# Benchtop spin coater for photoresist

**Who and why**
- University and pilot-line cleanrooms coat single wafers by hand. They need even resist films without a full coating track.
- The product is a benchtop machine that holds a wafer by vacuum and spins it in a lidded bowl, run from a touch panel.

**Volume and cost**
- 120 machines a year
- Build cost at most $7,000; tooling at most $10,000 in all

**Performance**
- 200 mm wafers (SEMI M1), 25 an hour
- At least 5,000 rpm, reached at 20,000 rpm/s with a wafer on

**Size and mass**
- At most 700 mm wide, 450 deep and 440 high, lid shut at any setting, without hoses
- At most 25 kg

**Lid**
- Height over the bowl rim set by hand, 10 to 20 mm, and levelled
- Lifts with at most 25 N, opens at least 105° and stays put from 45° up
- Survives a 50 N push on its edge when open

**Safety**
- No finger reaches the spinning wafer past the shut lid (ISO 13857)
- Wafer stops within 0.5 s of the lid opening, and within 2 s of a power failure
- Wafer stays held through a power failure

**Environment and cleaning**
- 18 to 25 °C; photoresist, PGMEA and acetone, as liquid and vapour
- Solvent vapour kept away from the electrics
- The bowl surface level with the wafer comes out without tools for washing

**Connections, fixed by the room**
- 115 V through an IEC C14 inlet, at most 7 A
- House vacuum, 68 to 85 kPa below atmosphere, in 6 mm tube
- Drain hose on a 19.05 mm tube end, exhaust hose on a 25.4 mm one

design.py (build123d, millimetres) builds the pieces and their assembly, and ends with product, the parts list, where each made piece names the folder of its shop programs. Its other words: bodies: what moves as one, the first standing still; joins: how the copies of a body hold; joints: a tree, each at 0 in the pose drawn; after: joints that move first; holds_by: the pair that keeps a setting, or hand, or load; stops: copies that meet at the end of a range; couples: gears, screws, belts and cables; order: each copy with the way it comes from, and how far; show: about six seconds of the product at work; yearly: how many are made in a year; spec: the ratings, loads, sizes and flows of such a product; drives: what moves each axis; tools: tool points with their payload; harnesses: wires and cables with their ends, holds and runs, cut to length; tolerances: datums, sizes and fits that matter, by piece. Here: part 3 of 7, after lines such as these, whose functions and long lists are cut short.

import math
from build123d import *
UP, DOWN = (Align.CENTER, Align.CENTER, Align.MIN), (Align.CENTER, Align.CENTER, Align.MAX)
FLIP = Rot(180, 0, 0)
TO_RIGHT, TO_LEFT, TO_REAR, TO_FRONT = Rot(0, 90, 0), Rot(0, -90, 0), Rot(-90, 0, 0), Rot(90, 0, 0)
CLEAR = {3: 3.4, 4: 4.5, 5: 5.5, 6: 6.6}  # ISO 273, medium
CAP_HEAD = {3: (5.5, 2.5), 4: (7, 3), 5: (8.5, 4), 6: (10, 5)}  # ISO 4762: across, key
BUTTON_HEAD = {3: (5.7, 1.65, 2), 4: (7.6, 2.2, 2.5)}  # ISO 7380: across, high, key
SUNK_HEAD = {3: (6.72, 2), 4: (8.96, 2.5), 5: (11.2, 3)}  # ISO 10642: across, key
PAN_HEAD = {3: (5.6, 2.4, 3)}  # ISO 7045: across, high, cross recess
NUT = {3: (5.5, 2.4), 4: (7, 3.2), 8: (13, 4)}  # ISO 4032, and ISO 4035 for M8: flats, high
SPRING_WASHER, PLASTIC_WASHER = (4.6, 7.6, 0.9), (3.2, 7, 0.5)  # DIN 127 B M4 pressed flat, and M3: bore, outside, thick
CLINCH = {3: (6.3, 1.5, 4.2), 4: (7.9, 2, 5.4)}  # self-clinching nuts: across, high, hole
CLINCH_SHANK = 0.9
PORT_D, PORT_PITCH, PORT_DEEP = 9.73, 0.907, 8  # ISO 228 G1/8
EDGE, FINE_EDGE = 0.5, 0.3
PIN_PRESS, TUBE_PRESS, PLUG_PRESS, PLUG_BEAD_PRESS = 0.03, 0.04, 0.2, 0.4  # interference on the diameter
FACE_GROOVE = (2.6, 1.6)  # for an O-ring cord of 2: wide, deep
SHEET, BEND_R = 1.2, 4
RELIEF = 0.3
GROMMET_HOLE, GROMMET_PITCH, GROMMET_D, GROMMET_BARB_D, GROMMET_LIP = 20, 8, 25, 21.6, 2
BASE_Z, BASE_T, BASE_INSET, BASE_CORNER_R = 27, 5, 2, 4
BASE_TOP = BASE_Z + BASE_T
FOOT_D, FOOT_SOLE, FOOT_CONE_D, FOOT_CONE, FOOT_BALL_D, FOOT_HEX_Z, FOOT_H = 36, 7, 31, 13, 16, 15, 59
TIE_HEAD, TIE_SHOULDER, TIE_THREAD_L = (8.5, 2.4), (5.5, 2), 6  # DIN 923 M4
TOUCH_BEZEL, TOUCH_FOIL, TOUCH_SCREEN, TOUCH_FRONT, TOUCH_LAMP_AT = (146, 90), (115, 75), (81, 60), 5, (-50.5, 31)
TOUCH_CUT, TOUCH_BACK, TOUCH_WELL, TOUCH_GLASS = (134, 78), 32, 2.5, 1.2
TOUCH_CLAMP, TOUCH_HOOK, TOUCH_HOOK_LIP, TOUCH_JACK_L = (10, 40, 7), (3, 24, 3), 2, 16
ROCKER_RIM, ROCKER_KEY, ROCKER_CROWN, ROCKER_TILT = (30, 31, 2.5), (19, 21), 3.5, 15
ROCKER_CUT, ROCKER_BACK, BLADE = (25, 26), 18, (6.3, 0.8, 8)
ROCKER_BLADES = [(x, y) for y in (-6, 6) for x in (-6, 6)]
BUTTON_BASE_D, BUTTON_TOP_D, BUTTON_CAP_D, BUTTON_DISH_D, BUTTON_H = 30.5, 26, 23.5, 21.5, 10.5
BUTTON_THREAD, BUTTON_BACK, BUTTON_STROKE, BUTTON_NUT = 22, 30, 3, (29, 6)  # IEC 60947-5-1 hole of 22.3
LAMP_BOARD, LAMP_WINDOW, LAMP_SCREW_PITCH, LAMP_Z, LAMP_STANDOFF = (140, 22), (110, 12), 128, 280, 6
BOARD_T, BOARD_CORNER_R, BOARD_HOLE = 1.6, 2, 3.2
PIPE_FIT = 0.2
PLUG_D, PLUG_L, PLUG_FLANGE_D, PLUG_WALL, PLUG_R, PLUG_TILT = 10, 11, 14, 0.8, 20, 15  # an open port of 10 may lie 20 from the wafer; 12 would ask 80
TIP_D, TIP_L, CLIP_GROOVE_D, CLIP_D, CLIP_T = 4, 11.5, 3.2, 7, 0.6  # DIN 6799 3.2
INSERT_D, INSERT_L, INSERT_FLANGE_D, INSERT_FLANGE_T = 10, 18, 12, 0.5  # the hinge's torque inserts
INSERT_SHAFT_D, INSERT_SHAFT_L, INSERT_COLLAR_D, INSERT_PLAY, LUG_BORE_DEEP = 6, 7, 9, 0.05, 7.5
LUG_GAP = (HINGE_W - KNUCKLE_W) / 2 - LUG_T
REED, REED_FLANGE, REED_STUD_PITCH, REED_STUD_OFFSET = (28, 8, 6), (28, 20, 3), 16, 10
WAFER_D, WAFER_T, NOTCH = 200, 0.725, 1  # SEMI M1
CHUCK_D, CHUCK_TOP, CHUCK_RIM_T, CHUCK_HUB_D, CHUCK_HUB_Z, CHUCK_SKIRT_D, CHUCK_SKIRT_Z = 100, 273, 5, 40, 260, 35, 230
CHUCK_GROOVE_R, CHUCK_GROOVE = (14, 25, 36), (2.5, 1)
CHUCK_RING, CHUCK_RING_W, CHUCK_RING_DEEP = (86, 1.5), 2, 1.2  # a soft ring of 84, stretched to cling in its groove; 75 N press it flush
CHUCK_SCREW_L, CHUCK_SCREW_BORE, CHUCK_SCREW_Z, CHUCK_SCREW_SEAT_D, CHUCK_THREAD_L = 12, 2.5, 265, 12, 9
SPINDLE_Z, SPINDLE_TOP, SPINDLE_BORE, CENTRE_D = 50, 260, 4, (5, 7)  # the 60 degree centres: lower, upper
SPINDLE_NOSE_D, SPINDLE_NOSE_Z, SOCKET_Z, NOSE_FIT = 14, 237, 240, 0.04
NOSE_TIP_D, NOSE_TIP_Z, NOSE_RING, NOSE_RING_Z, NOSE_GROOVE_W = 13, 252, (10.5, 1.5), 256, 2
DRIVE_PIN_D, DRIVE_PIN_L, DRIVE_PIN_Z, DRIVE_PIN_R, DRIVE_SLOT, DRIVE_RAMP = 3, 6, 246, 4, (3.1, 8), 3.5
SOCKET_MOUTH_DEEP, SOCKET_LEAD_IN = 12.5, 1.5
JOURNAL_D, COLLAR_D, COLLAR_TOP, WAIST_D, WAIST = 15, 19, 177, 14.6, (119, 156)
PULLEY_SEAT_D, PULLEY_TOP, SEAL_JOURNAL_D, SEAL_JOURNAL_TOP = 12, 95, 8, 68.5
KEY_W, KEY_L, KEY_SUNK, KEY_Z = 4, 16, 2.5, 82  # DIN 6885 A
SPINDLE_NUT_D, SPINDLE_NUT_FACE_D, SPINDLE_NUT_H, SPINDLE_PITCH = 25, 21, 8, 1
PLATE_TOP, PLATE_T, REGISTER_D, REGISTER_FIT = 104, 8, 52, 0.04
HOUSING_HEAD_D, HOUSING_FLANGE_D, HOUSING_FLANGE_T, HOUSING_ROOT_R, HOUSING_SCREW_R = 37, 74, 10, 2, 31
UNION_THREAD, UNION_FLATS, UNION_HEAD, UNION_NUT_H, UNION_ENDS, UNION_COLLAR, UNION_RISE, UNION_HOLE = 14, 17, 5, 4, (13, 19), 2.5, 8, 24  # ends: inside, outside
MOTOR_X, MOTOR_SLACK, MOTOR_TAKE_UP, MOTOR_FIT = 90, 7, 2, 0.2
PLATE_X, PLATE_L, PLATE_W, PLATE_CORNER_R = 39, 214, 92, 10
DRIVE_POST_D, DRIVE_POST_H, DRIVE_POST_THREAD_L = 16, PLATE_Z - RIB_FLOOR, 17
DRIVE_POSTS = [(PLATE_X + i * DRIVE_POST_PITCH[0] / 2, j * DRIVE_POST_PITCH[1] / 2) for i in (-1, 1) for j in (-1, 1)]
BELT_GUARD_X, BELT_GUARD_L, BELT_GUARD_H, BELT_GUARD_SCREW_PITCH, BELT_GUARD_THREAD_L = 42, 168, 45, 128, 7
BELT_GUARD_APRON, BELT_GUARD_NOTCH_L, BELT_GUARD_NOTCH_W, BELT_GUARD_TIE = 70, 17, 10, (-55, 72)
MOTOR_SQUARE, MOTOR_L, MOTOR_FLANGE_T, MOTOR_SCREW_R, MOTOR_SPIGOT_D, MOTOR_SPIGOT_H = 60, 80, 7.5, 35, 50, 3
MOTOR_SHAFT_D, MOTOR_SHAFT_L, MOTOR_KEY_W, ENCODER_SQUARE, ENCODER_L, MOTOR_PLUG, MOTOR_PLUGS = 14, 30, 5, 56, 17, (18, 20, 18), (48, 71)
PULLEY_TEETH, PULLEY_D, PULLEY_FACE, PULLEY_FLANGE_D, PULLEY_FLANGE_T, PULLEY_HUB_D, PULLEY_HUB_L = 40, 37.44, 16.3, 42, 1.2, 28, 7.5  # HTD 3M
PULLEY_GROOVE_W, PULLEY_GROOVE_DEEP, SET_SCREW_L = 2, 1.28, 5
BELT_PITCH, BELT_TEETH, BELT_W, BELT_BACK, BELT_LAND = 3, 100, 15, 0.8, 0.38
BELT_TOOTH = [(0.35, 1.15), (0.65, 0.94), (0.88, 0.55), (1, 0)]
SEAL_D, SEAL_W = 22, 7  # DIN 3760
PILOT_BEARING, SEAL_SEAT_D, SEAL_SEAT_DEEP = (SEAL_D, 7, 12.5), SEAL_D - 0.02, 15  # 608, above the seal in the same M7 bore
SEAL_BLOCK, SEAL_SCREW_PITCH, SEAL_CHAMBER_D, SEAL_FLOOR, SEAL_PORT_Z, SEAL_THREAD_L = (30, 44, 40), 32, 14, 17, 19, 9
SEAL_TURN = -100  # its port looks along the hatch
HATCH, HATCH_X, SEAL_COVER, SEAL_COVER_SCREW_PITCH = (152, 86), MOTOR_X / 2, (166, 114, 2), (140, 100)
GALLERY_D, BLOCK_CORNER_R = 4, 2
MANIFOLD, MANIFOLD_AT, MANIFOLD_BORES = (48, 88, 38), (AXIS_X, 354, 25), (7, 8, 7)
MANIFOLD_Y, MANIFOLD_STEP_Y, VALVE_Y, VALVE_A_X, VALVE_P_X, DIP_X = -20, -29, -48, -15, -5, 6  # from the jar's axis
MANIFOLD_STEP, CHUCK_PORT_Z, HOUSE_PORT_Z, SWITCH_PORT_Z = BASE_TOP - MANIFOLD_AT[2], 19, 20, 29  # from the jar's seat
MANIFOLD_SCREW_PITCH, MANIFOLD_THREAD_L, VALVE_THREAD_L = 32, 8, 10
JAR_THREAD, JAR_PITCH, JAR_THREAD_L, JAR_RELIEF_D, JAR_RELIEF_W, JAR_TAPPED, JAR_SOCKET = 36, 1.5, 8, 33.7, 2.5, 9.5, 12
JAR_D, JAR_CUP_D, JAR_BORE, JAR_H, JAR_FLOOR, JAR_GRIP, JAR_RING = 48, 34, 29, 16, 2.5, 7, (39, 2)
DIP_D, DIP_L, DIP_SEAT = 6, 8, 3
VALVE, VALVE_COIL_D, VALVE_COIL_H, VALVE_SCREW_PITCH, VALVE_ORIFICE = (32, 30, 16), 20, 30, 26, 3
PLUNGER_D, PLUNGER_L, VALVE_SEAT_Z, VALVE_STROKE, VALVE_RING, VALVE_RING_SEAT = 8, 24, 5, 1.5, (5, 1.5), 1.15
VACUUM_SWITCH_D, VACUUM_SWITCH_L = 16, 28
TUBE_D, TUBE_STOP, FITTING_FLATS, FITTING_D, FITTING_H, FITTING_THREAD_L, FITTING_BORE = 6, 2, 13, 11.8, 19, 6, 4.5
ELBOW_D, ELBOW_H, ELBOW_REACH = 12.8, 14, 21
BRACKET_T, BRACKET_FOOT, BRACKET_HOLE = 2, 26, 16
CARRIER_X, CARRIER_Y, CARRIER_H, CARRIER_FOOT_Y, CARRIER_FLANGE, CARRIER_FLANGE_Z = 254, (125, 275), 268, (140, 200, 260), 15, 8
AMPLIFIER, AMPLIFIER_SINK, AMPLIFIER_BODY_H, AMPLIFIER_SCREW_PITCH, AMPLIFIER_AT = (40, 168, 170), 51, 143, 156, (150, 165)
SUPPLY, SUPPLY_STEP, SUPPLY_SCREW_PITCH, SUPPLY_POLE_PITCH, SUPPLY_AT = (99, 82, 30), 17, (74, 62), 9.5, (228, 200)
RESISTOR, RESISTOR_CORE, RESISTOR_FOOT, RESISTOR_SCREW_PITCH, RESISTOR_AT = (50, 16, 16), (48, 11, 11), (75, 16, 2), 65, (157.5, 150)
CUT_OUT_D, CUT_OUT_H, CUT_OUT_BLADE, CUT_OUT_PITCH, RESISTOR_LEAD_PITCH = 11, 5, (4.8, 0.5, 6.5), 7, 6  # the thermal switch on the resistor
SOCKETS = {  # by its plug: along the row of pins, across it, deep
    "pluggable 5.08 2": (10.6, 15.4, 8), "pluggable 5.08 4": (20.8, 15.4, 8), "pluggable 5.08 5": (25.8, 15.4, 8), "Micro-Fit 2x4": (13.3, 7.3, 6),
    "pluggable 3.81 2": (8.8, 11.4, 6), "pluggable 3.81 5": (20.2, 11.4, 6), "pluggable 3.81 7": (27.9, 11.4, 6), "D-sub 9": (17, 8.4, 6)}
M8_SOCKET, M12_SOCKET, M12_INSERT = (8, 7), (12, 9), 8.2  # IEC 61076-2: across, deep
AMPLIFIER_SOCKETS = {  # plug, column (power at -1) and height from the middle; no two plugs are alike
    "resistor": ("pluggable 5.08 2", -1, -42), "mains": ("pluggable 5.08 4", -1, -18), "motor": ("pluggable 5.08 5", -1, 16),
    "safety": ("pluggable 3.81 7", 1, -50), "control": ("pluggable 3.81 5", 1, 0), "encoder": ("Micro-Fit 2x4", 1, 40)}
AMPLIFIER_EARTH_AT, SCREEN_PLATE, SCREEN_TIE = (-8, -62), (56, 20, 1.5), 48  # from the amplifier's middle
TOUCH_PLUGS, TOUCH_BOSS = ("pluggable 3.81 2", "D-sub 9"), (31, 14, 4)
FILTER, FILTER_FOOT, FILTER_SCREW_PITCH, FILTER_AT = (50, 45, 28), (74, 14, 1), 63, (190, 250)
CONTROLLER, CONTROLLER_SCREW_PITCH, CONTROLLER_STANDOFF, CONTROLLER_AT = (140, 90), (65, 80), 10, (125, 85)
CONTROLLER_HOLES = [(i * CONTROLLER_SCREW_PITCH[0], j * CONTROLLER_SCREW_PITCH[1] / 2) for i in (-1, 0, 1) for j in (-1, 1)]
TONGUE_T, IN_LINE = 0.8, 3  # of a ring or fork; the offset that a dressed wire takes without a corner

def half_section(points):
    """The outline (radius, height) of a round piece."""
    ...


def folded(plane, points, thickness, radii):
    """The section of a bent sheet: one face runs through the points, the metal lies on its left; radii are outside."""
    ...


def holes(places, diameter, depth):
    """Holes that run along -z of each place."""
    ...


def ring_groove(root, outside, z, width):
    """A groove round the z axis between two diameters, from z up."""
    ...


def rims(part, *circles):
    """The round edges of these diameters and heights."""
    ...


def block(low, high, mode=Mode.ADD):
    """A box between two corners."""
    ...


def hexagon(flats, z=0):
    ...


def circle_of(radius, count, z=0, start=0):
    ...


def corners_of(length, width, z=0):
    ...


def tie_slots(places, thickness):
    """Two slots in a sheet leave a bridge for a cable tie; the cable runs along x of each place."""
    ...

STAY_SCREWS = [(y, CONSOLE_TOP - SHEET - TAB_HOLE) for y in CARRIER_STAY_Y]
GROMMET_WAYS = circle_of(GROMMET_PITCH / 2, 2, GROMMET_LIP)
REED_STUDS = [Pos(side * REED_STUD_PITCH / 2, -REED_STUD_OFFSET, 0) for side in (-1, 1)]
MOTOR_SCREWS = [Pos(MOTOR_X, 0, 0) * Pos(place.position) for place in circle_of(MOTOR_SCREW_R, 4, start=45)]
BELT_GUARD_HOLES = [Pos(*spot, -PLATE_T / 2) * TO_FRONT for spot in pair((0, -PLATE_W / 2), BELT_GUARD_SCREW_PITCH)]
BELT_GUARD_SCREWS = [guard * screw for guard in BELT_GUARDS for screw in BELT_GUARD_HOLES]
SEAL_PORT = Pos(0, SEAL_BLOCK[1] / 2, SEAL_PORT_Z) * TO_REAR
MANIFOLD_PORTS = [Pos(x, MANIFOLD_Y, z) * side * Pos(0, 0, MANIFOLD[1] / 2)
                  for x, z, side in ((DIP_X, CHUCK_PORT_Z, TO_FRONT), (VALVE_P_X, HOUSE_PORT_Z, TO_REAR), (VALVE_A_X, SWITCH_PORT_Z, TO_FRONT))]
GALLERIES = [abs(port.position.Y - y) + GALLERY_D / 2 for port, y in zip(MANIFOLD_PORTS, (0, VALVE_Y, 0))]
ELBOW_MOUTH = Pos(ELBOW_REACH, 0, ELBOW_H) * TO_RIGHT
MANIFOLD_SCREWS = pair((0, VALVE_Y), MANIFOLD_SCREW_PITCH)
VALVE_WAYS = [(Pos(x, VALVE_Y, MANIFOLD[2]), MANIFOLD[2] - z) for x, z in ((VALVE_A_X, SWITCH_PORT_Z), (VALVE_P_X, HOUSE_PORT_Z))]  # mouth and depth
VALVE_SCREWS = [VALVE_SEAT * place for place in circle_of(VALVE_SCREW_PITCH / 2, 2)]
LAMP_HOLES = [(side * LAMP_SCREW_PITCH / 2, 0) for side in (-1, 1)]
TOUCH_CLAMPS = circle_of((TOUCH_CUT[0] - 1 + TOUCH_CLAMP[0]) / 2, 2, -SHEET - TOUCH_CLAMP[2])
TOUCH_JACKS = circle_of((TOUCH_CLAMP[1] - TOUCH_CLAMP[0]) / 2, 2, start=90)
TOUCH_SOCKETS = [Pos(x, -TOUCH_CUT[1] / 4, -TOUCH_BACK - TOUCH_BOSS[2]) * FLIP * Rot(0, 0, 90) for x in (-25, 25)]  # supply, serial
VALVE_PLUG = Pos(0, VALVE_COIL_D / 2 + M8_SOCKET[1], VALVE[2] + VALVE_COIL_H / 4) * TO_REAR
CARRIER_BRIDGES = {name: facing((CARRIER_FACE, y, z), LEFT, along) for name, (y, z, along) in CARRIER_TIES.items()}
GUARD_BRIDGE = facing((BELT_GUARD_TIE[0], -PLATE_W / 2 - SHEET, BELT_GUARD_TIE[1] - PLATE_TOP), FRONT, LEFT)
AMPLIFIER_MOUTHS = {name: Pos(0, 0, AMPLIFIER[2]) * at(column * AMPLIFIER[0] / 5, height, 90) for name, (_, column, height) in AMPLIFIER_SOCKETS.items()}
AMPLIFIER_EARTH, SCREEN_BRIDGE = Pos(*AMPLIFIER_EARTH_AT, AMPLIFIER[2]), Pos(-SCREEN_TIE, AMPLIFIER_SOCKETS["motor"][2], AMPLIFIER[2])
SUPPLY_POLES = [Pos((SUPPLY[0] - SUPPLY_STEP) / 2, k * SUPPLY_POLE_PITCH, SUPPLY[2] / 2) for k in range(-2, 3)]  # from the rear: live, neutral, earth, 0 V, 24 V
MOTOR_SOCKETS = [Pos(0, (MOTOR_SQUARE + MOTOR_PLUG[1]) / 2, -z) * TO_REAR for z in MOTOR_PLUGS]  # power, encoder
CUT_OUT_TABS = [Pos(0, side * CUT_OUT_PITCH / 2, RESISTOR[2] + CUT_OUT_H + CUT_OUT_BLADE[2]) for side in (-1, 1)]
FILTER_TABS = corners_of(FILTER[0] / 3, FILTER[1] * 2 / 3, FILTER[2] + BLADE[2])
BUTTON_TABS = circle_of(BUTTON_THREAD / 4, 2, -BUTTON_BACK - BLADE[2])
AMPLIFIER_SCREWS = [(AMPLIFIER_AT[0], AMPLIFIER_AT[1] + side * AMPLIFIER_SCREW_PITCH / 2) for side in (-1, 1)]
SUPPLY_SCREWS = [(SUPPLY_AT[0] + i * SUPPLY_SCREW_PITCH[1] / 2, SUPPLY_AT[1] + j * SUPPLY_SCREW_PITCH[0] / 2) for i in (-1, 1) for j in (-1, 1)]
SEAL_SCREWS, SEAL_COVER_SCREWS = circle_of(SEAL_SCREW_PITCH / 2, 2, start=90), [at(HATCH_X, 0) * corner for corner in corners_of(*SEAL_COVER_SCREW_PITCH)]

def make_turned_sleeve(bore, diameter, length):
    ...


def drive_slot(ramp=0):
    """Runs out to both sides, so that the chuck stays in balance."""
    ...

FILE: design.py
def make_chuck():
    """The origin is the floor of the socket, which seats on the spindle's end. While it rides on the drive pin it turns freely, and its screw can't reach the thread."""
    top, socket, foot = [z - SPINDLE_TOP for z in (CHUCK_TOP, SOCKET_Z, CHUCK_SKIRT_Z)]
    outline = [(0, foot), (CHUCK_HUB_D / 2, foot), (CHUCK_HUB_D / 2, CHUCK_HUB_Z - SPINDLE_TOP), (CHUCK_D / 2, top - CHUCK_RIM_T), (CHUCK_D / 2, top), (0, top)]
    with BuildPart() as chuck:
        revolve(half_section(outline), Axis.Z)
        holes([(0, 0, socket)], CHUCK_SKIRT_D, socket - foot)  # the skirt hangs over the standpipe
        holes([(0, 0)], NOSE_TIP_D, -socket)
        with Locations((0, 0, socket + SOCKET_MOUTH_DEEP)):  # the spindle's O-ring is squeezed only once the pin is in the slot
            Cylinder(SPINDLE_NOSE_D / 2, SOCKET_MOUTH_DEEP, align=DOWN, mode=Mode.SUBTRACT)
            Cone(SPINDLE_NOSE_D / 2, NOSE_TIP_D / 2, SOCKET_LEAD_IN, align=UP, mode=Mode.SUBTRACT)
        chamfer(rims(chuck, (CHUCK_D, top), (CHUCK_HUB_D, foot), (SPINDLE_NOSE_D, socket)), EDGE)
        holes([(0, 0, top)], CLEAR[6], top)
        holes([(0, 0, top)], CHUCK_SCREW_SEAT_D, CHUCK_TOP - CHUCK_SCREW_Z)
        extrude(Pos(0, 0, socket) * drive_slot(), DRIVE_SLOT[1], mode=Mode.SUBTRACT)
        extrude(Pos(0, 0, socket) * drive_slot(DRIVE_RAMP), DRIVE_RAMP, taper=45, mode=Mode.SUBTRACT)
        ring_groove(CHUCK_RING[0], CHUCK_RING[0] + 2 * CHUCK_RING_W, top - CHUCK_RING_DEEP, CHUCK_RING_DEEP)
        with BuildSketch(Plane.XY.offset(top)):  # rings and a cross spread the vacuum
            for radius in reversed(CHUCK_GROOVE_R):
                Circle(radius + CHUCK_GROOVE[0] / 2)
                Circle(radius - CHUCK_GROOVE[0] / 2, mode=Mode.SUBTRACT)
            for turn in (0, 90):
                Rectangle(2 * CHUCK_GROOVE_R[-1], CHUCK_GROOVE[0], rotation=turn)
        extrude(amount=-CHUCK_GROOVE[1], mode=Mode.SUBTRACT)
    return chuck.part


def motor_slot(width):
    """The motor slides in to pass the belt over a flange, and out to tension it."""
    with BuildSketch() as slot, Locations(((MOTOR_TAKE_UP - MOTOR_SLACK) / 2, 0)):
        SlotCenterToCenter(MOTOR_SLACK + MOTOR_TAKE_UP, width)
    return slot.sketch


def make_drive_plate():
    spigot_slot, screw_slot = motor_slot(MOTOR_SPIGOT_D + MOTOR_FIT), motor_slot(CLEAR[5])
    with BuildPart() as plate:
        with BuildSketch():
            with Locations((PLATE_X, 0)):
                RectangleRounded(PLATE_L, PLATE_W, PLATE_CORNER_R)
            Circle(REGISTER_D / 2, mode=Mode.SUBTRACT)
            with Locations((MOTOR_X, 0)):
                add(spigot_slot, mode=Mode.SUBTRACT)
            with Locations(*MOTOR_SCREWS):
                add(screw_slot, mode=Mode.SUBTRACT)
        extrude(amount=-PLATE_T)
        chamfer(rims(plate, (REGISTER_D, 0)), EDGE)
        holes(DRIVE_POSTS, CLEAR[6], PLATE_T)
        holes(circle_of(HOUSING_SCREW_R, 4, start=45), 5, PLATE_T)
        holes(BELT_GUARD_SCREWS, 3, BELT_GUARD_THREAD_L)
    return plate.part


def make_drive_post():
    with BuildPart() as post:
        Cylinder(DRIVE_POST_D / 2, DRIVE_POST_H, align=UP)
        chamfer(post.edges().filter_by(GeomType.CIRCLE), EDGE)
        with Locations(Pos(0, 0, DRIVE_POST_H), FLIP):
            CounterSinkHole(6 / 2, CLEAR[6] / 2, DRIVE_POST_THREAD_L, counter_sink_angle=90)
    return post.part


def make_belt_guard():
    """Half a skirt: two keep fingers and cables out of the belt, and stay on while it is changed from below. The origin lies on the drive plate's top."""
    end, side, lip, flap = BELT_GUARD_L / 2, PLATE_W / 2 + SHEET, PLATE_T + 2 * EDGE, BELT_GUARD_L / 2 - 2 * BEND_R
    with BuildPart() as guard:
        extrude(folded(Plane.XY.offset(-BELT_GUARD_H), [(-end, -EDGE), (-end, -side), (end, -side), (end, -EDGE)], SHEET, [BEND_R] * 2), BELT_GUARD_H - lip)
        block((-flap, -side, -BELT_GUARD_APRON), (flap, SHEET - side, 0))  # between the ribs it reaches down to the base
        with BuildSketch(Plane.XZ.offset(side)):
            with Locations((-flap, BASE_Z + SEAL_PORT_Z - PLATE_TOP)):  # the vacuum tube slides along it as it is drawn from its fitting
                SlotOverall(2 * BELT_GUARD_NOTCH_L, BELT_GUARD_NOTCH_W)
        extrude(amount=-SHEET, mode=Mode.SUBTRACT)
        holes([screw * FLIP for screw in BELT_GUARD_HOLES], CLEAR[3] + EDGE, SHEET)
        tie_slots([GUARD_BRIDGE], SHEET)
    return guard.part


# Vacuum


def block_outline(size, y=0):
    with BuildSketch() as outline, Locations((0, y)):
        RectangleRounded(*size[:2], BLOCK_CORNER_R)
    return outline.sketch


def make_seal_block():
    """A pilot bearing in the seal's own bore centres it on the spindle; the port is flush with the chamber's floor, which so drains to the trap."""
    top = SEAL_BLOCK[2]
    with BuildPart() as seal_block:
        extrude(block_outline(SEAL_BLOCK), top)
        holes([(0, 0, top)], SEAL_SEAT_D, SEAL_SEAT_DEEP)
        chamfer(rims(seal_block, (SEAL_SEAT_D, top)), EDGE)
        holes([(0, 0, top)], SEAL_CHAMBER_D, top - SEAL_FLOOR)
        holes([SEAL_PORT], PORT_D, PORT_DEEP)
        holes([SEAL_PORT], GALLERY_D, SEAL_BLOCK[1] / 2)
        holes([place * FLIP for place in SEAL_SCREWS], 4, SEAL_THREAD_L)
    return seal_block.part


def make_seal_cover():
    """Carries the seal block under the base's hatch. With it off, the tube's release collar lies open in the hatch's middle; the block then drops out, and seal and belt are changed."""
    with BuildPart() as cover:
        with BuildSketch(), Locations((HATCH_X, 0)):
            RectangleRounded(*SEAL_COVER[:2], BASE_CORNER_R)
        extrude(amount=-SEAL_COVER[2])
        holes([Rot(0, 0, SEAL_TURN) * screw for screw in SEAL_SCREWS], CLEAR[4], SEAL_COVER[2])
        holes(SEAL_COVER_SCREWS, CLEAR[5], SEAL_COVER[2])  # wide: the pilot bearing places the block
    return cover.part


def make_manifold():
    """Stands on the base and holds the jar out behind it. Air from the chuck enters at the front, drops into the jar, returns past the switch to the valve, and leaves at the rear."""
    with BuildPart() as manifold:
        extrude(block_outline(MANIFOLD, MANIFOLD_Y), MANIFOLD[2])
        block((-MANIFOLD[0] / 2, MANIFOLD_Y - MANIFOLD[1] / 2, 0), (MANIFOLD[0] / 2, MANIFOLD_STEP_Y, MANIFOLD_STEP), Mode.SUBTRACT)
        holes([FLIP], JAR_THREAD - JAR_PITCH, JAR_SOCKET)
        holes([FLIP], JAR_THREAD, JAR_TAPPED)
        ring_groove(JAR_RING[0], JAR_RING[0] + 2 * FACE_GROOVE[0], 0, FACE_GROOVE[1])
        holes(MANIFOLD_PORTS, PORT_D, PORT_DEEP)
        for port, bore, length in zip(MANIFOLD_PORTS, MANIFOLD_BORES, GALLERIES):
            holes([port], bore, length)
            with Locations(port * Pos(0, 0, -length) * FLIP):
                Cone(bore / 2, 0, 0.3 * bore, align=UP, mode=Mode.SUBTRACT)  # the drill's point
        holes([Pos(DIP_X, 0, 0) * FLIP], DIP_D, JAR_SOCKET + DIP_SEAT)
        holes([Pos(DIP_X, 0, 0) * FLIP], GALLERY_D, CHUCK_PORT_Z)
        holes([Pos(VALVE_A_X, 0, 0) * FLIP], GALLERY_D, SWITCH_PORT_Z)
        for mouth, depth in VALVE_WAYS:
            holes([mouth], VALVE_ORIFICE, depth)
        holes(VALVE_SCREWS, 3, VALVE_THREAD_L)
        holes([Pos(x, y, MANIFOLD_STEP) * FLIP for x, y in MANIFOLD_SCREWS], 4, MANIFOLD_THREAD_L)
    return manifold.part


def make_dip_tube():
    """Drips resist into the jar's mouth, away from the valve's port and above the liquid; its pressed end is knurled."""
    return make_turned_sleeve(GALLERY_D, DIP_D + TUBE_PRESS, DIP_L)


def make_trap_jar():
    """The origin is the shoulder that squeezes the O-ring. Its collar is knurled for the hand, and the level shows through the thin, unpigmented cup."""
    with BuildPart() as jar:
        Cylinder(JAR_D / 2, JAR_GRIP, align=DOWN)
        Cylinder(JAR_CUP_D / 2, JAR_H, align=DOWN)
        Cylinder(JAR_THREAD / 2, JAR_THREAD_L, align=UP)
        chamfer(rims(jar, (JAR_D, -JAR_GRIP), (JAR_CUP_D, -JAR_H), (JAR_THREAD, JAR_THREAD_L)), 2 * EDGE)
        holes([(0, 0, JAR_THREAD_L)], JAR_BORE, JAR_THREAD_L + JAR_H - JAR_FLOOR)
        ring_groove(JAR_RELIEF_D, JAR_D, 0, JAR_RELIEF_W)
    return jar.part


# Electrics


def make_electrics_carrier():
    """Both upright edges are flanged, and its head is screwed to the console's top, against the overhang of the amplifier."""
    width, out, tip = CARRIER_Y[1] - CARRIER_Y[0], BEND_R + BRACKET_T / 2, CARRIER_FLANGE - BRACKET_T
    channel = [(tip, width + out), (-BRACKET_T, width + out), (-BRACKET_T, -out), (tip, -out)]
    with BuildPart() as carrier:
        extrude(folded(Plane.XZ, [(-BRACKET_FOOT, 0), (0, 0), (0, CARRIER_H)], BRACKET_T, [BEND_R]), -width)
        extrude(folded(Plane.XY.offset(CARRIER_FLANGE_Z), channel, BRACKET_T, [BEND_R] * 2), CARRIER_H - CARRIER_FLANGE_Z)
        holes([(-BRACKET_HOLE, y - CARRIER_Y[0], BRACKET_T) for y in CARRIER_FOOT_Y], CLEAR[4], BRACKET_T)
        for spots, diameter in ((AMPLIFIER_SCREWS + STAY_SCREWS, CLINCH[4][2]), (SUPPLY_SCREWS, CLEAR[3])):
            holes([Pos(0, y - CARRIER_Y[0], z - BASE_TOP) * TO_RIGHT for y, z in spots], diameter, BRACKET_T)
        tie_slots([Pos(-CARRIER_X, -CARRIER_Y[0], -BASE_TOP) * bridge for bridge in CARRIER_BRIDGES.values()], BRACKET_T)
    return carrier.part


def make_board(size, mounting_holes):
    with BuildPart() as board:
        with BuildSketch():
            RectangleRounded(*size, BOARD_CORNER_R)
        extrude(amount=BOARD_T)
        holes([(x, y, BOARD_T) for x, y in mounting_holes], BOARD_HOLE, BOARD_T)
    return board.part


def make_controller_board():
    return make_board(CONTROLLER, CONTROLLER_HOLES)


def make_lamp_board():
    return make_board(LAMP_BOARD, LAMP_HOLES)


# Standard parts


def make_sleeve(bore, diameter, length):
    with BuildPart() as sleeve:
        with BuildSketch():
            Circle(diameter / 2)
            Circle(bore / 2, mode=Mode.SUBTRACT)
        extrude(amount=length)
    return sleeve.part


def make_pin(diameter, length):
    with BuildPart() as pin:
        Cylinder(diameter / 2, length, align=UP)
        chamfer(pin.edges().filter_by(GeomType.CIRCLE), diameter / 20)
    return pin.part


def make_cap_screw(size, length, bore=0):
    across, key = CAP_HEAD[size]
    with BuildPart() as screw:
        Cylinder(across / 2, size, align=UP)
        Cylinder(size / 2, length, align=DOWN)
        ends = screw.edges().group_by(Axis.Z)
        chamfer(ends[0] + ends[-1], size / 10)
        extrude(hexagon(key, size), -0.55 * size, mode=Mode.SUBTRACT)
        if bore:
            holes([(0, 0, size)], bore, size + length)
    return screw.part


def make_button_screw(size, length):
    across, high, key = BUTTON_HEAD[size]
    with BuildPart() as screw:
        with BuildSketch(Plane.XZ):
            with BuildLine():
                shank = Polyline((0.62 * key, high), (0, high), (0, -length), (size / 2, -length), (size / 2, 0), (across / 2, 0), (across / 2, 0.15 * high))
                RadiusArc(shank @ 0, shank @ 1, 0.6 * across)
            make_face()
        revolve(axis=Axis.Z)
        extrude(hexagon(key, high), -0.6 * high, mode=Mode.SUBTRACT)
    return screw.part


def make_pan_screw(size, length):
    across, high, cross = PAN_HEAD[size]
    with BuildPart() as screw:
        Cylinder(across / 2, high, align=UP)
        fillet(screw.edges().group_by(Axis.Z)[-1], high / 2)
        Cylinder(size / 2, length, align=DOWN)
        chamfer(screw.edges().group_by(Axis.Z)[0], size / 10)
        for plane in (Plane.XZ, Plane.YZ):
            with BuildSketch(plane):
                Polygon((-cross / 2, high), (-cross / 6, high / 3), (cross / 6, high / 3), (cross / 2, high), align=None)
            extrude(amount=cross / 8, both=True, mode=Mode.SUBTRACT)
    return screw.part


def make_sunk_screw(size, length):
    across, key = SUNK_HEAD[size]
    with BuildPart() as screw:
        revolve(half_section([(0, 0), (0, -length), (size / 2, -length), (size / 2, (size - across) / 2), (across / 2, 0)]), Axis.Z)
        extrude(hexagon(key), -0.44 * size, mode=Mode.SUBTRACT)
    return screw.part


def make_set_screw(size, length):
    with BuildPart() as screw:
        Cylinder(size / 2, length, align=DOWN)
        chamfer(screw.edges().group_by(Axis.Z)[0], 0.12 * size)
        extrude(hexagon(size / 2), -size / 2, mode=Mode.SUBTRACT)
    return screw.part


def make_nut(size, flats, high):
    with BuildPart() as nut:
        Cylinder(0.6 * flats, high, align=UP)
        chamfer(nut.edges().filter_by(GeomType.CIRCLE), 0.11 * flats)
        extrude(hexagon(flats), high, mode=Mode.INTERSECT)
        holes([(0, 0, high)], size, high)
    return nut.part


def make_clinch_nut(size):
    across, high, shank = CLINCH[size]
    with BuildPart() as nut:
        Cylinder(across / 2, high, align=UP)
        Cylinder(shank / 2, CLINCH_SHANK, align=DOWN)
        holes([(0, 0, high)], size, high + CLINCH_SHANK)
    return nut.part


def make_board_standoff():
    with BuildPart() as standoff:
        extrude(hexagon(NUT[3][0]), CONTROLLER_STANDOFF)
        Cylinder(1.5, 6, align=DOWN)
        holes([(0, 0, CONTROLLER_STANDOFF)], 3, 6)
    return standoff.part


def make_spring_washer():
    bore, diameter, thickness = SPRING_WASHER
    with BuildPart() as washer:
        add(make_sleeve(*SPRING_WASHER))
        with Locations(((bore + diameter) / 4, 0, thickness / 2)):
            Box(diameter / 2, RELIEF, 4 * thickness, rotation=(30, 0, 0), mode=Mode.SUBTRACT)
    return washer.part


def make_clip():
    with BuildPart() as clip:
        with BuildSketch():
            Circle(CLIP_D / 2)
            Circle(CLIP_GROOVE_D / 2, mode=Mode.SUBTRACT)
            Rectangle(CLIP_D, 0.85 * CLIP_GROOVE_D, align=(Align.MIN, Align.CENTER), mode=Mode.SUBTRACT)
        extrude(amount=CLIP_T)
    return clip.part


def make_o_ring(bore, cord):
    with BuildPart() as ring:
        Torus((bore + cord) / 2, cord / 2)
    return ring.part


def make_inner_ring(diameter, width, shoulder, bore=JOURNAL_D):
    return make_sleeve(bore, shoulder, width)


def make_outer_ring(diameter, width, shoulder):
    with BuildPart() as ring:
        Cylinder(diameter / 2, width, align=UP)
        chamfer(ring.edges().filter_by(GeomType.CIRCLE), 0.3)
        holes([(0, 0, width)], shoulder + 0.6, width)
    return ring.part


def make_wave_washer(bore, diameter, thickness, fitted):
    wave, turns = (fitted - thickness) / 2, [math.radians(10 * k) for k in range(36)]
    rims = [Edge.make_spline([(d / 2 * math.cos(a), d / 2 * math.sin(a), wave + wave * math.cos(3 * a)) for a in turns], periodic=True) for d in (bore, diameter)]
    with BuildPart() as spring:
        extrude(Face.make_surface_from_curves(*rims), thickness, dir=(0, 0, 1))
    return spring.part


def make_spindle_nut():
    with BuildPart() as nut:
        Cylinder(SPINDLE_NUT_D / 2, SPINDLE_NUT_H, align=UP)
        chamfer(nut.edges().group_by(Axis.Z)[0], (SPINDLE_NUT_D - SPINDLE_NUT_FACE_D) / 2)
        holes([(0, 0, SPINDLE_NUT_H)], JOURNAL_D, SPINDLE_NUT_H)
        with PolarLocations(SPINDLE_NUT_D / 2, 3, 60):  # spanner slots
            Box(4, 3, SPINDLE_NUT_H, align=UP, mode=Mode.SUBTRACT)
        holes([place * TO_RIGHT for place in circle_of(SPINDLE_NUT_D / 2, 3, 0.6 * SPINDLE_NUT_H)], 4, 1)  # locking screws
    return nut.part


def make_key():
    with BuildPart() as key:
        with BuildSketch():
            SlotOverall(KEY_L, KEY_W)
        extrude(amount=KEY_W)
    return key.part


def make_shoulder_screw():
    """The origin is the shoulder's face."""
    with BuildPart() as screw:
        Cylinder(4 / 2, TIE_THREAD_L, align=DOWN)
        Cylinder(TIE_SHOULDER[0] / 2, TIE_SHOULDER[1], align=UP)
        with Locations((0, 0, TIE_SHOULDER[1] + TIE_HEAD[1])):
            Cylinder(TIE_HEAD[0] / 2, TIE_HEAD[1], align=DOWN)
            Box(TIE_HEAD[0], TIE_HEAD[1] / 2, TIE_HEAD[1] / 2, align=DOWN, mode=Mode.SUBTRACT)
    return screw.part


def make_grommet(*cables):
    """Closes tightly round two cables of these diameters."""
    with BuildPart() as grommet:
        Cylinder(GROMMET_D / 2, GROMMET_LIP, align=UP)
        fillet(grommet.edges().group_by(Axis.Z)[-1], 0.4 * GROMMET_LIP)
        Cylinder(GROMMET_HOLE / 2, SHEET, align=DOWN)
        with Locations((0, 0, -SHEET)):
            Cone(GROMMET_HOLE / 2 - EDGE, GROMMET_BARB_D / 2, GROMMET_LIP, align=DOWN)
        for mouth, diameter in zip(GROMMET_WAYS, cables):
            holes([mouth], diameter, SHEET + 2 * GROMMET_LIP)
    return grommet.part


# Bought units


def socket(mouth, plug):
    with Locations(mouth):
        Box(*SOCKETS[plug], align=DOWN, mode=Mode.SUBTRACT)


def terminal_screws(places, size):
    """A unit's own screws, each as far out as a ring or fork under its head leaves it."""
    with Locations(*places):
        Cylinder(size / 2, TONGUE_T, align=UP)
        with Locations((0, 0, TONGUE_T)):
            Cylinder(size, size / 2, align=UP)
            with Locations((0, 0, size / 2)):
                Box(2 * size, size / 4, size / 2, mode=Mode.SUBTRACT)


def make_foot():
    flats, high = NUT[8]
    outline = [(0, 0), (FOOT_D / 2, 0), (FOOT_D / 2, FOOT_SOLE - 1), (FOOT_D / 2 - 1, FOOT_SOLE), (FOOT_CONE_D / 2, FOOT_SOLE), (FOOT_CONE_D / 2, FOOT_SOLE + 2),
               (FOOT_BALL_D / 2, FOOT_CONE), (flats / 2 - 1, FOOT_HEX_Z), (4, FOOT_HEX_Z), (4, FOOT_H), (0, FOOT_H)]
    with BuildPart() as foot:
        revolve(half_section(outline), Axis.Z)
        extrude(hexagon(flats, FOOT_HEX_Z), high)
    return foot.part


def make_insert_case():
    """Holds the friction clips of a torque insert; the origin lies under its flange."""
    with BuildPart() as case:
        Cylinder((INSERT_D + TUBE_PRESS) / 2, INSERT_L, align=DOWN)
        chamfer(case.edges().group_by(Axis.Z)[0], EDGE)
        Cylinder(INSERT_FLANGE_D / 2, INSERT_FLANGE_T, align=UP)
        holes([(0, 0, INSERT_FLANGE_T)], INSERT_SHAFT_D + INSERT_PLAY, INSERT_L + INSERT_FLANGE_T)
    return case.part

def make_insert_shaft():
    with BuildPart() as shaft, Locations((0, 0, LUG_GAP)):
        Cylinder((INSERT_SHAFT_D + TUBE_PRESS) / 2, INSERT_SHAFT_L, align=UP)
        chamfer(shaft.edges().group_by(Axis.Z)[-1], EDGE)
        Cylinder(INSERT_COLLAR_D / 2, LUG_GAP - INSERT_FLANGE_T - 2 * INSERT_PLAY, align=DOWN)
        Cylinder(INSERT_SHAFT_D / 2, LUG_GAP + INSERT_L, align=DOWN)
    return shaft.part


def make_vent_plug():
    with BuildPart() as plug:
        Cylinder((PLUG_D + PLUG_PRESS) / 2, PLUG_L, align=DOWN)
        chamfer(plug.edges().group_by(Axis.Z)[0], EDGE)
        Cylinder(PLUG_FLANGE_D / 2, PLUG_WALL, align=UP)
        with Locations((0, 0, -2 * PLUG_L / 3)):  # the bead that grips
            Torus((PLUG_D + PLUG_BEAD_PRESS) / 2 - PLUG_WALL, PLUG_WALL)
        holes([(0, 0, PLUG_WALL)], PLUG_D - 2 * PLUG_WALL, PLUG_L)
    return plug.part


def make_wafer():
    with BuildPart() as wafer:
        with BuildSketch():
            Circle(WAFER_D / 2)
            with Locations((0, -WAFER_D / 2 - NOTCH)):
                RegularPolygon(2 * NOTCH, 4, mode=Mode.SUBTRACT)
        extrude(amount=WAFER_T)
    return wafer.part


def make_motor_case():
    with BuildPart() as case:
        Box(MOTOR_SQUARE, MOTOR_SQUARE, MOTOR_L - ENCODER_L, align=DOWN)
        chamfer(case.edges().filter_by(Axis.Z), 0.06 * MOTOR_SQUARE)
        Box(ENCODER_SQUARE, ENCODER_SQUARE, MOTOR_L, align=DOWN)
        holes(circle_of(MOTOR_SCREW_R, 4, -MOTOR_FLANGE_T, 45), 2 * CLEAR[5], MOTOR_L)  # corner flutes
        holes(circle_of(MOTOR_SCREW_R, 4, 0, 45), 5, MOTOR_FLANGE_T)
        Cylinder(MOTOR_SPIGOT_D / 2, MOTOR_SPIGOT_H, align=UP)
        with Locations(*[(0, MOTOR_SQUARE / 2, -z) for z in MOTOR_PLUGS]):
            Box(*MOTOR_PLUG)
        holes(MOTOR_SOCKETS, *M12_SOCKET)
        with Locations(*MOTOR_SOCKETS):
            Cylinder(M12_INSERT / 2, M12_SOCKET[1], align=DOWN)
        holes([(0, 0, MOTOR_SPIGOT_H)], MOTOR_SHAFT_D + 0.2, MOTOR_SPIGOT_H + 0.8 * MOTOR_L)
    return case.part


def make_motor_shaft():
    with BuildPart() as shaft:
        with Locations((0, 0, MOTOR_SHAFT_L)):
            Cylinder(MOTOR_SHAFT_D / 2, MOTOR_SHAFT_L + 0.75 * MOTOR_L, align=DOWN)
        chamfer(shaft.edges().group_by(Axis.Z)[-1], EDGE)
        with Locations((0, MOTOR_SHAFT_D / 2 + 0.4 * MOTOR_KEY_W, 0.58 * MOTOR_SHAFT_L)):
            Box(MOTOR_KEY_W, MOTOR_KEY_W, 0.6 * MOTOR_SHAFT_L, align=(Align.CENTER, Align.MAX, Align.CENTER))
    return shaft.part


def make_pulley(bore, key, keyway):
    length = PULLEY_HUB_L + PULLEY_FACE + 2 * PULLEY_FLANGE_T
    with BuildPart() as pulley:
        Cylinder(PULLEY_HUB_D / 2, length, align=UP)
        with Locations((0, 0, PULLEY_HUB_L), (0, 0, length - PULLEY_FLANGE_T)):
            Cylinder(PULLEY_FLANGE_D / 2, PULLEY_FLANGE_T, align=UP)
        with BuildSketch(Plane.XY.offset(PULLEY_HUB_L + PULLEY_FLANGE_T)):
            Circle(PULLEY_D / 2)
            with PolarLocations(PULLEY_D / 2, PULLEY_TEETH):
                SlotOverall(2 * PULLEY_GROOVE_DEEP, PULLEY_GROOVE_W, mode=Mode.SUBTRACT)
        extrude(amount=PULLEY_FACE)
        holes([(0, 0, length)], bore, length)
        block((0, -key / 2, 0), (bore / 2 + keyway, key / 2, length), Mode.SUBTRACT)
        holes([Pos(0, PULLEY_HUB_D / 2, PULLEY_HUB_L / 2) * TO_REAR], 4, PULLEY_HUB_D / 2)
    return pulley.part


def belt_point(along, out):
    """The point so far round the belt's pitch line, and so far outside it."""
    radius, half = PULLEY_TEETH * BELT_PITCH / (2 * math.pi), BELT_TEETH * BELT_PITCH / 2
    far, along = divmod(along % (2 * half), half)
    turn = max(along - MOTOR_X, 0) / radius
    x, y = min(along, MOTOR_X) + (radius + out) * math.sin(turn), (radius + out) * math.cos(turn)
    return (MOTOR_X - x, y) if far else (x, -y)


def make_belt():
    tooth = [(-u, depth) for u, depth in reversed(BELT_TOOTH)] + BELT_TOOTH
    with BuildPart() as belt:
        with BuildSketch():
            SlotCenterPoint((MOTOR_X / 2, 0), (MOTOR_X, 0), PULLEY_TEETH * BELT_PITCH / math.pi + 2 * BELT_BACK)
            Polygon(*[belt_point(k * BELT_PITCH + u, -BELT_LAND - depth) for k in range(BELT_TEETH) for u, depth in tooth], align=None, mode=Mode.SUBTRACT)
        extrude(amount=BELT_W / 2, both=True)
    return belt.part


def make_rotary_seal():
    radius, room = SEAL_JOURNAL_D / 2, (SEAL_D - SEAL_JOURNAL_D) / 2
    case = [(0.93, 0), (1, 0.1), (1, 0.9), (0.93, 1), (0.76, 1), (0.72, 0.95), (0.72, 0.28)]
    lip = [(0.3, 0.28), (0.25, 0.42), (0.3, 0.56), (0.3, 0.76), (0.36, 0.8), (0.36, 0.88), (0.3, 0.95), (0.23, 0.95), (0, 0.72), (0.2, 0.28), (0.22, 0)]
    with BuildPart() as seal:
        revolve(half_section([(radius + a * room, b * SEAL_W) for a, b in case + lip]), Axis.Z)
    return seal.part


def make_fitting():
    with BuildPart() as fitting:
        Cylinder(FITTING_D / 2, FITTING_H - 2.5, align=UP)
        Cylinder(TUBE_D / 2 + 2, FITTING_H, align=UP)  # release collar
        extrude(hexagon(FITTING_FLATS), 5)
        Cylinder(PORT_D / 2, FITTING_THREAD_L, align=DOWN)
        holes([(0, 0, FITTING_H)], FITTING_BORE, FITTING_H + FITTING_THREAD_L)
        holes([(0, 0, FITTING_H)], TUBE_D + 0.2, FITTING_H - TUBE_STOP)
    return fitting.part


def make_elbow():
    """Its body swivels on the stud; the tube leaves along +x."""
    with BuildPart() as elbow:
        extrude(hexagon(FITTING_FLATS), 5)
        Cylinder(PORT_D / 2, FITTING_THREAD_L, align=DOWN)
        Cylinder(ELBOW_D / 2, ELBOW_H + ELBOW_D / 2, align=UP)
        with Locations(Pos(0, 0, ELBOW_H) * TO_RIGHT):
            Cylinder(FITTING_D / 2, ELBOW_REACH - UNION_COLLAR, align=UP)
            Cylinder(TUBE_D / 2 + 2, ELBOW_REACH, align=UP)  # release collar
        holes([(0, 0, ELBOW_H + TUBE_D / 2)], FITTING_BORE, ELBOW_H + TUBE_D / 2 + FITTING_THREAD_L)
        holes([ELBOW_MOUTH], GALLERY_D, ELBOW_REACH)
        holes([ELBOW_MOUTH], TUBE_D + PIPE_FIT, FITTING_H - TUBE_STOP)
    return elbow.part


def make_panel_union():
    """The origin is the face that bears on the plate."""
    inside, outside = UNION_ENDS
    with BuildPart() as union:
        extrude(hexagon(UNION_FLATS), UNION_HEAD)
        for side, diameter, length in ((FLIP, UNION_THREAD, inside), (Pos(), FITTING_D, outside)):
            with Locations(side):
                Cylinder(diameter / 2, length - UNION_COLLAR, align=UP)
                Cylinder(TUBE_D / 2 + UNION_COLLAR, length, align=UP)  # release collar
        for mouth in (FLIP * Pos(0, 0, inside), Pos(0, 0, outside)):
            with Locations(mouth):
                CounterBoreHole(FITTING_BORE / 2, (TUBE_D + PIPE_FIT) / 2, (inside + outside - TUBE_STOP) / 2)
    return union.part


def make_valve_body():
    """The origin is the supply port. A pulse on one coil lifts the plunger and grips the wafer; one on the other drops it, and the chuck vents through the coils.
    A permanent magnet latches it at both ends, so a wafer stays gripped when the power fails."""
    port_a, top = VALVE_A_X - VALVE_P_X, VALVE[2] + VALVE_COIL_H
    with BuildPart() as valve:
        Box(*VALVE, align=UP)
        Cylinder(VALVE_COIL_D / 2, top, align=UP)
        ring_groove(VALVE_COIL_D - 2, VALVE_COIL_D, top - VALVE_COIL_H / 2 - 1, 2)  # the magnet, between the coils
        with Locations(VALVE_PLUG):
            Box(12, 12, 12, align=DOWN)
        holes([VALVE_PLUG], *M8_SOCKET)
        holes(circle_of(VALVE_SCREW_PITCH / 2, 2, VALVE[2]), CLEAR[3], VALVE[2])
        holes([(0, 0, top)], VALVE_ORIFICE, top)
        holes([(0, 0, VALVE_SEAT_Z + PLUNGER_L + VALVE_STROKE)], PLUNGER_D + 0.1, PLUNGER_L + VALVE_STROKE)
        block((-VALVE_ORIFICE / 2, -PLUNGER_D / 2 - VALVE_ORIFICE, VALVE_SEAT_Z), (VALVE_ORIFICE / 2, -VALVE_ORIFICE, VALVE_SEAT_Z + PLUNGER_L + VALVE_STROKE), Mode.SUBTRACT)
        block((-GALLERY_D / 2, port_a - GALLERY_D / 2, VALVE_SEAT_Z), (GALLERY_D / 2, -VALVE_ORIFICE, VALVE_SEAT_Z + GALLERY_D), Mode.SUBTRACT)
        holes([(0, port_a, VALVE_SEAT_Z)], VALVE_ORIFICE, VALVE_SEAT_Z)
        holes([Pos(0, y, 0) * FLIP for y in (0, port_a)], VALVE_RING[0] + 2 * VALVE_RING[1], VALVE_RING_SEAT)
    return valve.part


def make_vacuum_switch():
    with BuildPart() as switch:
        Cylinder(VACUUM_SWITCH_D / 2, VACUUM_SWITCH_L, align=UP)
        chamfer(switch.edges().group_by(Axis.Z)[-1], 2)
        extrude(hexagon(VACUUM_SWITCH_D + 1), 7)
        Cylinder(PORT_D / 2, FITTING_THREAD_L, align=DOWN)
        holes([(0, 0)], VALVE_ORIFICE, FITTING_THREAD_L)
        holes([(0, 0, VACUUM_SWITCH_L)], *M8_SOCKET)
    return switch.part


def make_lid_switch():
    with BuildPart() as switch:
        Box(*REED, align=DOWN)
        with Locations((0, (REED[1] - REED_FLANGE[1]) / 2)):
            Box(*REED_FLANGE, align=DOWN)
        holes(REED_STUDS, CLEAR[3], REED_FLANGE[2])
    return switch.part


def clamp_hook():
    reach, width, thick = TOUCH_HOOK
    tip = -TOUCH_CLAMP[0] / 2 - reach
    with BuildPart() as hook:
        block((tip, -width / 2, -thick), (tip + reach, width / 2, 0))
        block((tip, -width / 2, -thick - TOUCH_HOOK_LIP), (tip + reach / 2, width / 2, 0))
    return hook.part


def make_touch_panel():
    hook = clamp_hook()
    with BuildPart() as panel:
        with BuildSketch():
            RectangleRounded(*TOUCH_BEZEL, 2.5)
        extrude(amount=TOUCH_FRONT)
        fillet(panel.edges().group_by(Axis.Z)[-1], 1)
        Box(TOUCH_CUT[0] - 1, TOUCH_CUT[1] - 1, TOUCH_BACK, align=DOWN)
        with Locations((0, 0, TOUCH_FRONT)):
            Box(*TOUCH_FOIL, 0.4, align=DOWN, mode=Mode.SUBTRACT)
            Box(*TOUCH_SCREEN, TOUCH_WELL, align=DOWN, mode=Mode.SUBTRACT)
        holes([(*TOUCH_LAMP_AT, TOUCH_FRONT)], 3.5, 0.8)  # ready lamp
        with Locations(*TOUCH_SOCKETS):
            Box(*TOUCH_BOSS, align=DOWN)
        for mouth, plug in zip(TOUCH_SOCKETS, TOUCH_PLUGS):
            socket(mouth, plug)
        with Locations(*[clamp * Pos(0, 0, slide) for clamp in TOUCH_CLAMPS for slide in (0, TOUCH_HOOK_LIP)]):
            add(hook, mode=Mode.SUBTRACT)
    return panel.part


def make_touch_screen():
    with BuildPart() as screen:
        Box(*TOUCH_SCREEN, TOUCH_GLASS, align=UP)
    return screen.part


def make_touch_clamp():
    """Hooks into the panel's side; two jack screws in it bear on the back of the sheet."""
    with BuildPart() as clamp:
        Box(*TOUCH_CLAMP, align=DOWN)
        add(clamp_hook())
        holes(TOUCH_JACKS, 4, TOUCH_CLAMP[2])
    return clamp.part


def make_rocker_housing():
    with BuildPart() as housing:
        Box(*ROCKER_RIM, align=UP)
        chamfer(housing.edges().group_by(Axis.Z)[-1], 1.5)
        Box(ROCKER_CUT[0] - RELIEF, ROCKER_CUT[1] - RELIEF, ROCKER_BACK, align=DOWN)
        with BuildSketch(Plane.YZ):  # snap wedges
            end = ROCKER_CUT[1] / 2 - 0.2
            Polygon((end, -0.8), (end, -0.65 * ROCKER_BACK), (end + 0.75, -3.4), align=None)
            mirror(about=Plane.YZ)
        extrude(amount=ROCKER_CUT[0] / 5, both=True)
        with Locations((0, 0, ROCKER_RIM[2])):
            Box(ROCKER_KEY[0] + 0.4, ROCKER_KEY[1] + 0.4, ROCKER_BACK / 2, align=DOWN, mode=Mode.SUBTRACT)
        Cylinder(1.05, ROCKER_KEY[0] + 3.2, rotation=(0, 90, 0), mode=Mode.SUBTRACT)
        with Locations(*[(x, y, -ROCKER_BACK) for x, y in ROCKER_BLADES]):
            Box(*BLADE, align=DOWN)
    return housing.part


def make_rocker():
    half = ROCKER_KEY[1] / 2
    wing = ROCKER_CROWN + half * math.tan(math.radians(ROCKER_TILT))
    with BuildPart() as rocker:
        with BuildSketch(Plane.YZ):
            with BuildLine():
                ThreePointArc((-half, wing), (0, ROCKER_CROWN), (half, wing))
                Polyline((half, wing), (half, -2), (-half, -2), (-half, wing))
            make_face()
            Circle(half - 0.05, mode=Mode.INTERSECT)
        extrude(amount=ROCKER_KEY[0] / 2, both=True)
        Cylinder(1, ROCKER_KEY[0] + 3, rotation=(0, 90, 0))
    return rocker.part


def make_button_body():
    with BuildPart() as body:
        with BuildSketch(Plane.XZ):
            with BuildLine():
                collar = Polyline((BUTTON_BASE_D / 2, 0), (0, 0), (0, BUTTON_H), (BUTTON_TOP_D / 2, BUTTON_H))
                TangentArc(collar @ 0, collar @ 1, tangent=(0, 1))
            make_face()
        revolve(axis=Axis.Z)
        fillet(body.edges().group_by(Axis.Z)[-1], 1)
        Cylinder(BUTTON_THREAD / 2, BUTTON_BACK, align=DOWN)
        holes([(0, 0, BUTTON_H)], BUTTON_CAP_D + 0.4, BUTTON_H - 2)
        with Locations(*BUTTON_TABS):
            Box(*BLADE, align=UP)
    return body.part


def make_button_cap():
    with BuildPart() as cap:
        Cylinder(BUTTON_CAP_D / 2, BUTTON_H - 2 - BUTTON_STROKE, align=DOWN)
        fillet(cap.edges().group_by(Axis.Z)[-1], EDGE)
        Cone(BUTTON_DISH_D / 2 - 2 * EDGE, BUTTON_DISH_D / 2, EDGE, align=DOWN, mode=Mode.SUBTRACT)
    return cap.part


def make_amplifier():
    width, high, deep = AMPLIFIER
    with BuildPart() as amplifier:
        Box(width, high, 3, align=UP)
        Box(width, AMPLIFIER_BODY_H, deep, align=UP)
        fillet(amplifier.edges().filter_by(Axis.Y).group_by(Axis.Z)[-1], 4)
        with Locations((0, 0, 5)), GridLocations(width / 8, 0, 7, 1):  # air ways between the fins
            Box(width / 14, high, AMPLIFIER_SINK - 9, align=UP, mode=Mode.SUBTRACT)
        holes(circle_of(AMPLIFIER_SCREW_PITCH / 2, 2, 3, 90), 5, 3)
        with Locations(SCREEN_BRIDGE * Pos(SCREEN_TIE, 0)):  # the motor cable's bared screen is tied down on this plate
            Box(*SCREEN_PLATE, align=(Align.MAX, Align.CENTER, Align.MAX))
        tie_slots([SCREEN_BRIDGE], SCREEN_PLATE[2])
        for name, (plug, *_) in AMPLIFIER_SOCKETS.items():
            socket(AMPLIFIER_MOUTHS[name], plug)
        terminal_screws([AMPLIFIER_EARTH], 4)
    return amplifier.part


def make_power_supply():
    length, width, high = SUPPLY
    with BuildPart() as supply:
        Box(length, width, 5, align=UP)
        with Locations((-SUPPLY_STEP / 2, 0)):
            Box(length - SUPPLY_STEP, width, high, align=UP)
            with Locations((0, 0, high)), GridLocations(8, 0, 8, 1):
                Box(4, 0.75 * width, 2, mode=Mode.SUBTRACT)
        with Locations(((length - SUPPLY_STEP) / 2, 0)):
            Box(SUPPLY_STEP, 5 * SUPPLY_POLE_PITCH, high / 2, align=UP)
            with GridLocations(0, SUPPLY_POLE_PITCH, 1, 6):
                Box(SUPPLY_STEP, 1.5, high - 5, align=UP)
        holes([place * FLIP for place in corners_of(*SUPPLY_SCREW_PITCH)], 3, 4.6)
        terminal_screws(SUPPLY_POLES, 3.5)
    return supply.part


def make_footed_case(case, foot, pitch, size):
    with BuildPart() as unit:
        Box(*case, align=UP)
        fillet(unit.edges().group_by(Axis.Z)[-1], 2)
        Box(*foot, align=UP)
        holes(circle_of(pitch / 2, 2, foot[2]), CLEAR[size], foot[2])
    return unit.part


def make_resistor_core():
    """The winding, potted in cement; both leads leave at -x."""
    with BuildPart() as core, Locations(((RESISTOR_CORE[0] - RESISTOR[0]) / 2, 0, RESISTOR[2] / 2)):
        Box(*RESISTOR_CORE)
    return core.part


def make_resistor_case():
    with BuildPart() as case:
        add(make_footed_case(RESISTOR, RESISTOR_FOOT, RESISTOR_SCREW_PITCH, 3))
        add(make_resistor_core(), mode=Mode.SUBTRACT)
        with Locations((0, 0, RESISTOR[2])):
            Cylinder(CUT_OUT_D / 2, CUT_OUT_H, align=UP)
        with Locations(*CUT_OUT_TABS):
            Box(*CUT_OUT_BLADE, align=DOWN)
    return case.part


def make_mains_filter():
    with BuildPart() as unit:
        add(make_footed_case(FILTER, FILTER_FOOT, FILTER_SCREW_PITCH, 4))
        with Locations(*FILTER_TABS):
            Box(*BLADE, align=DOWN)
    return unit.part
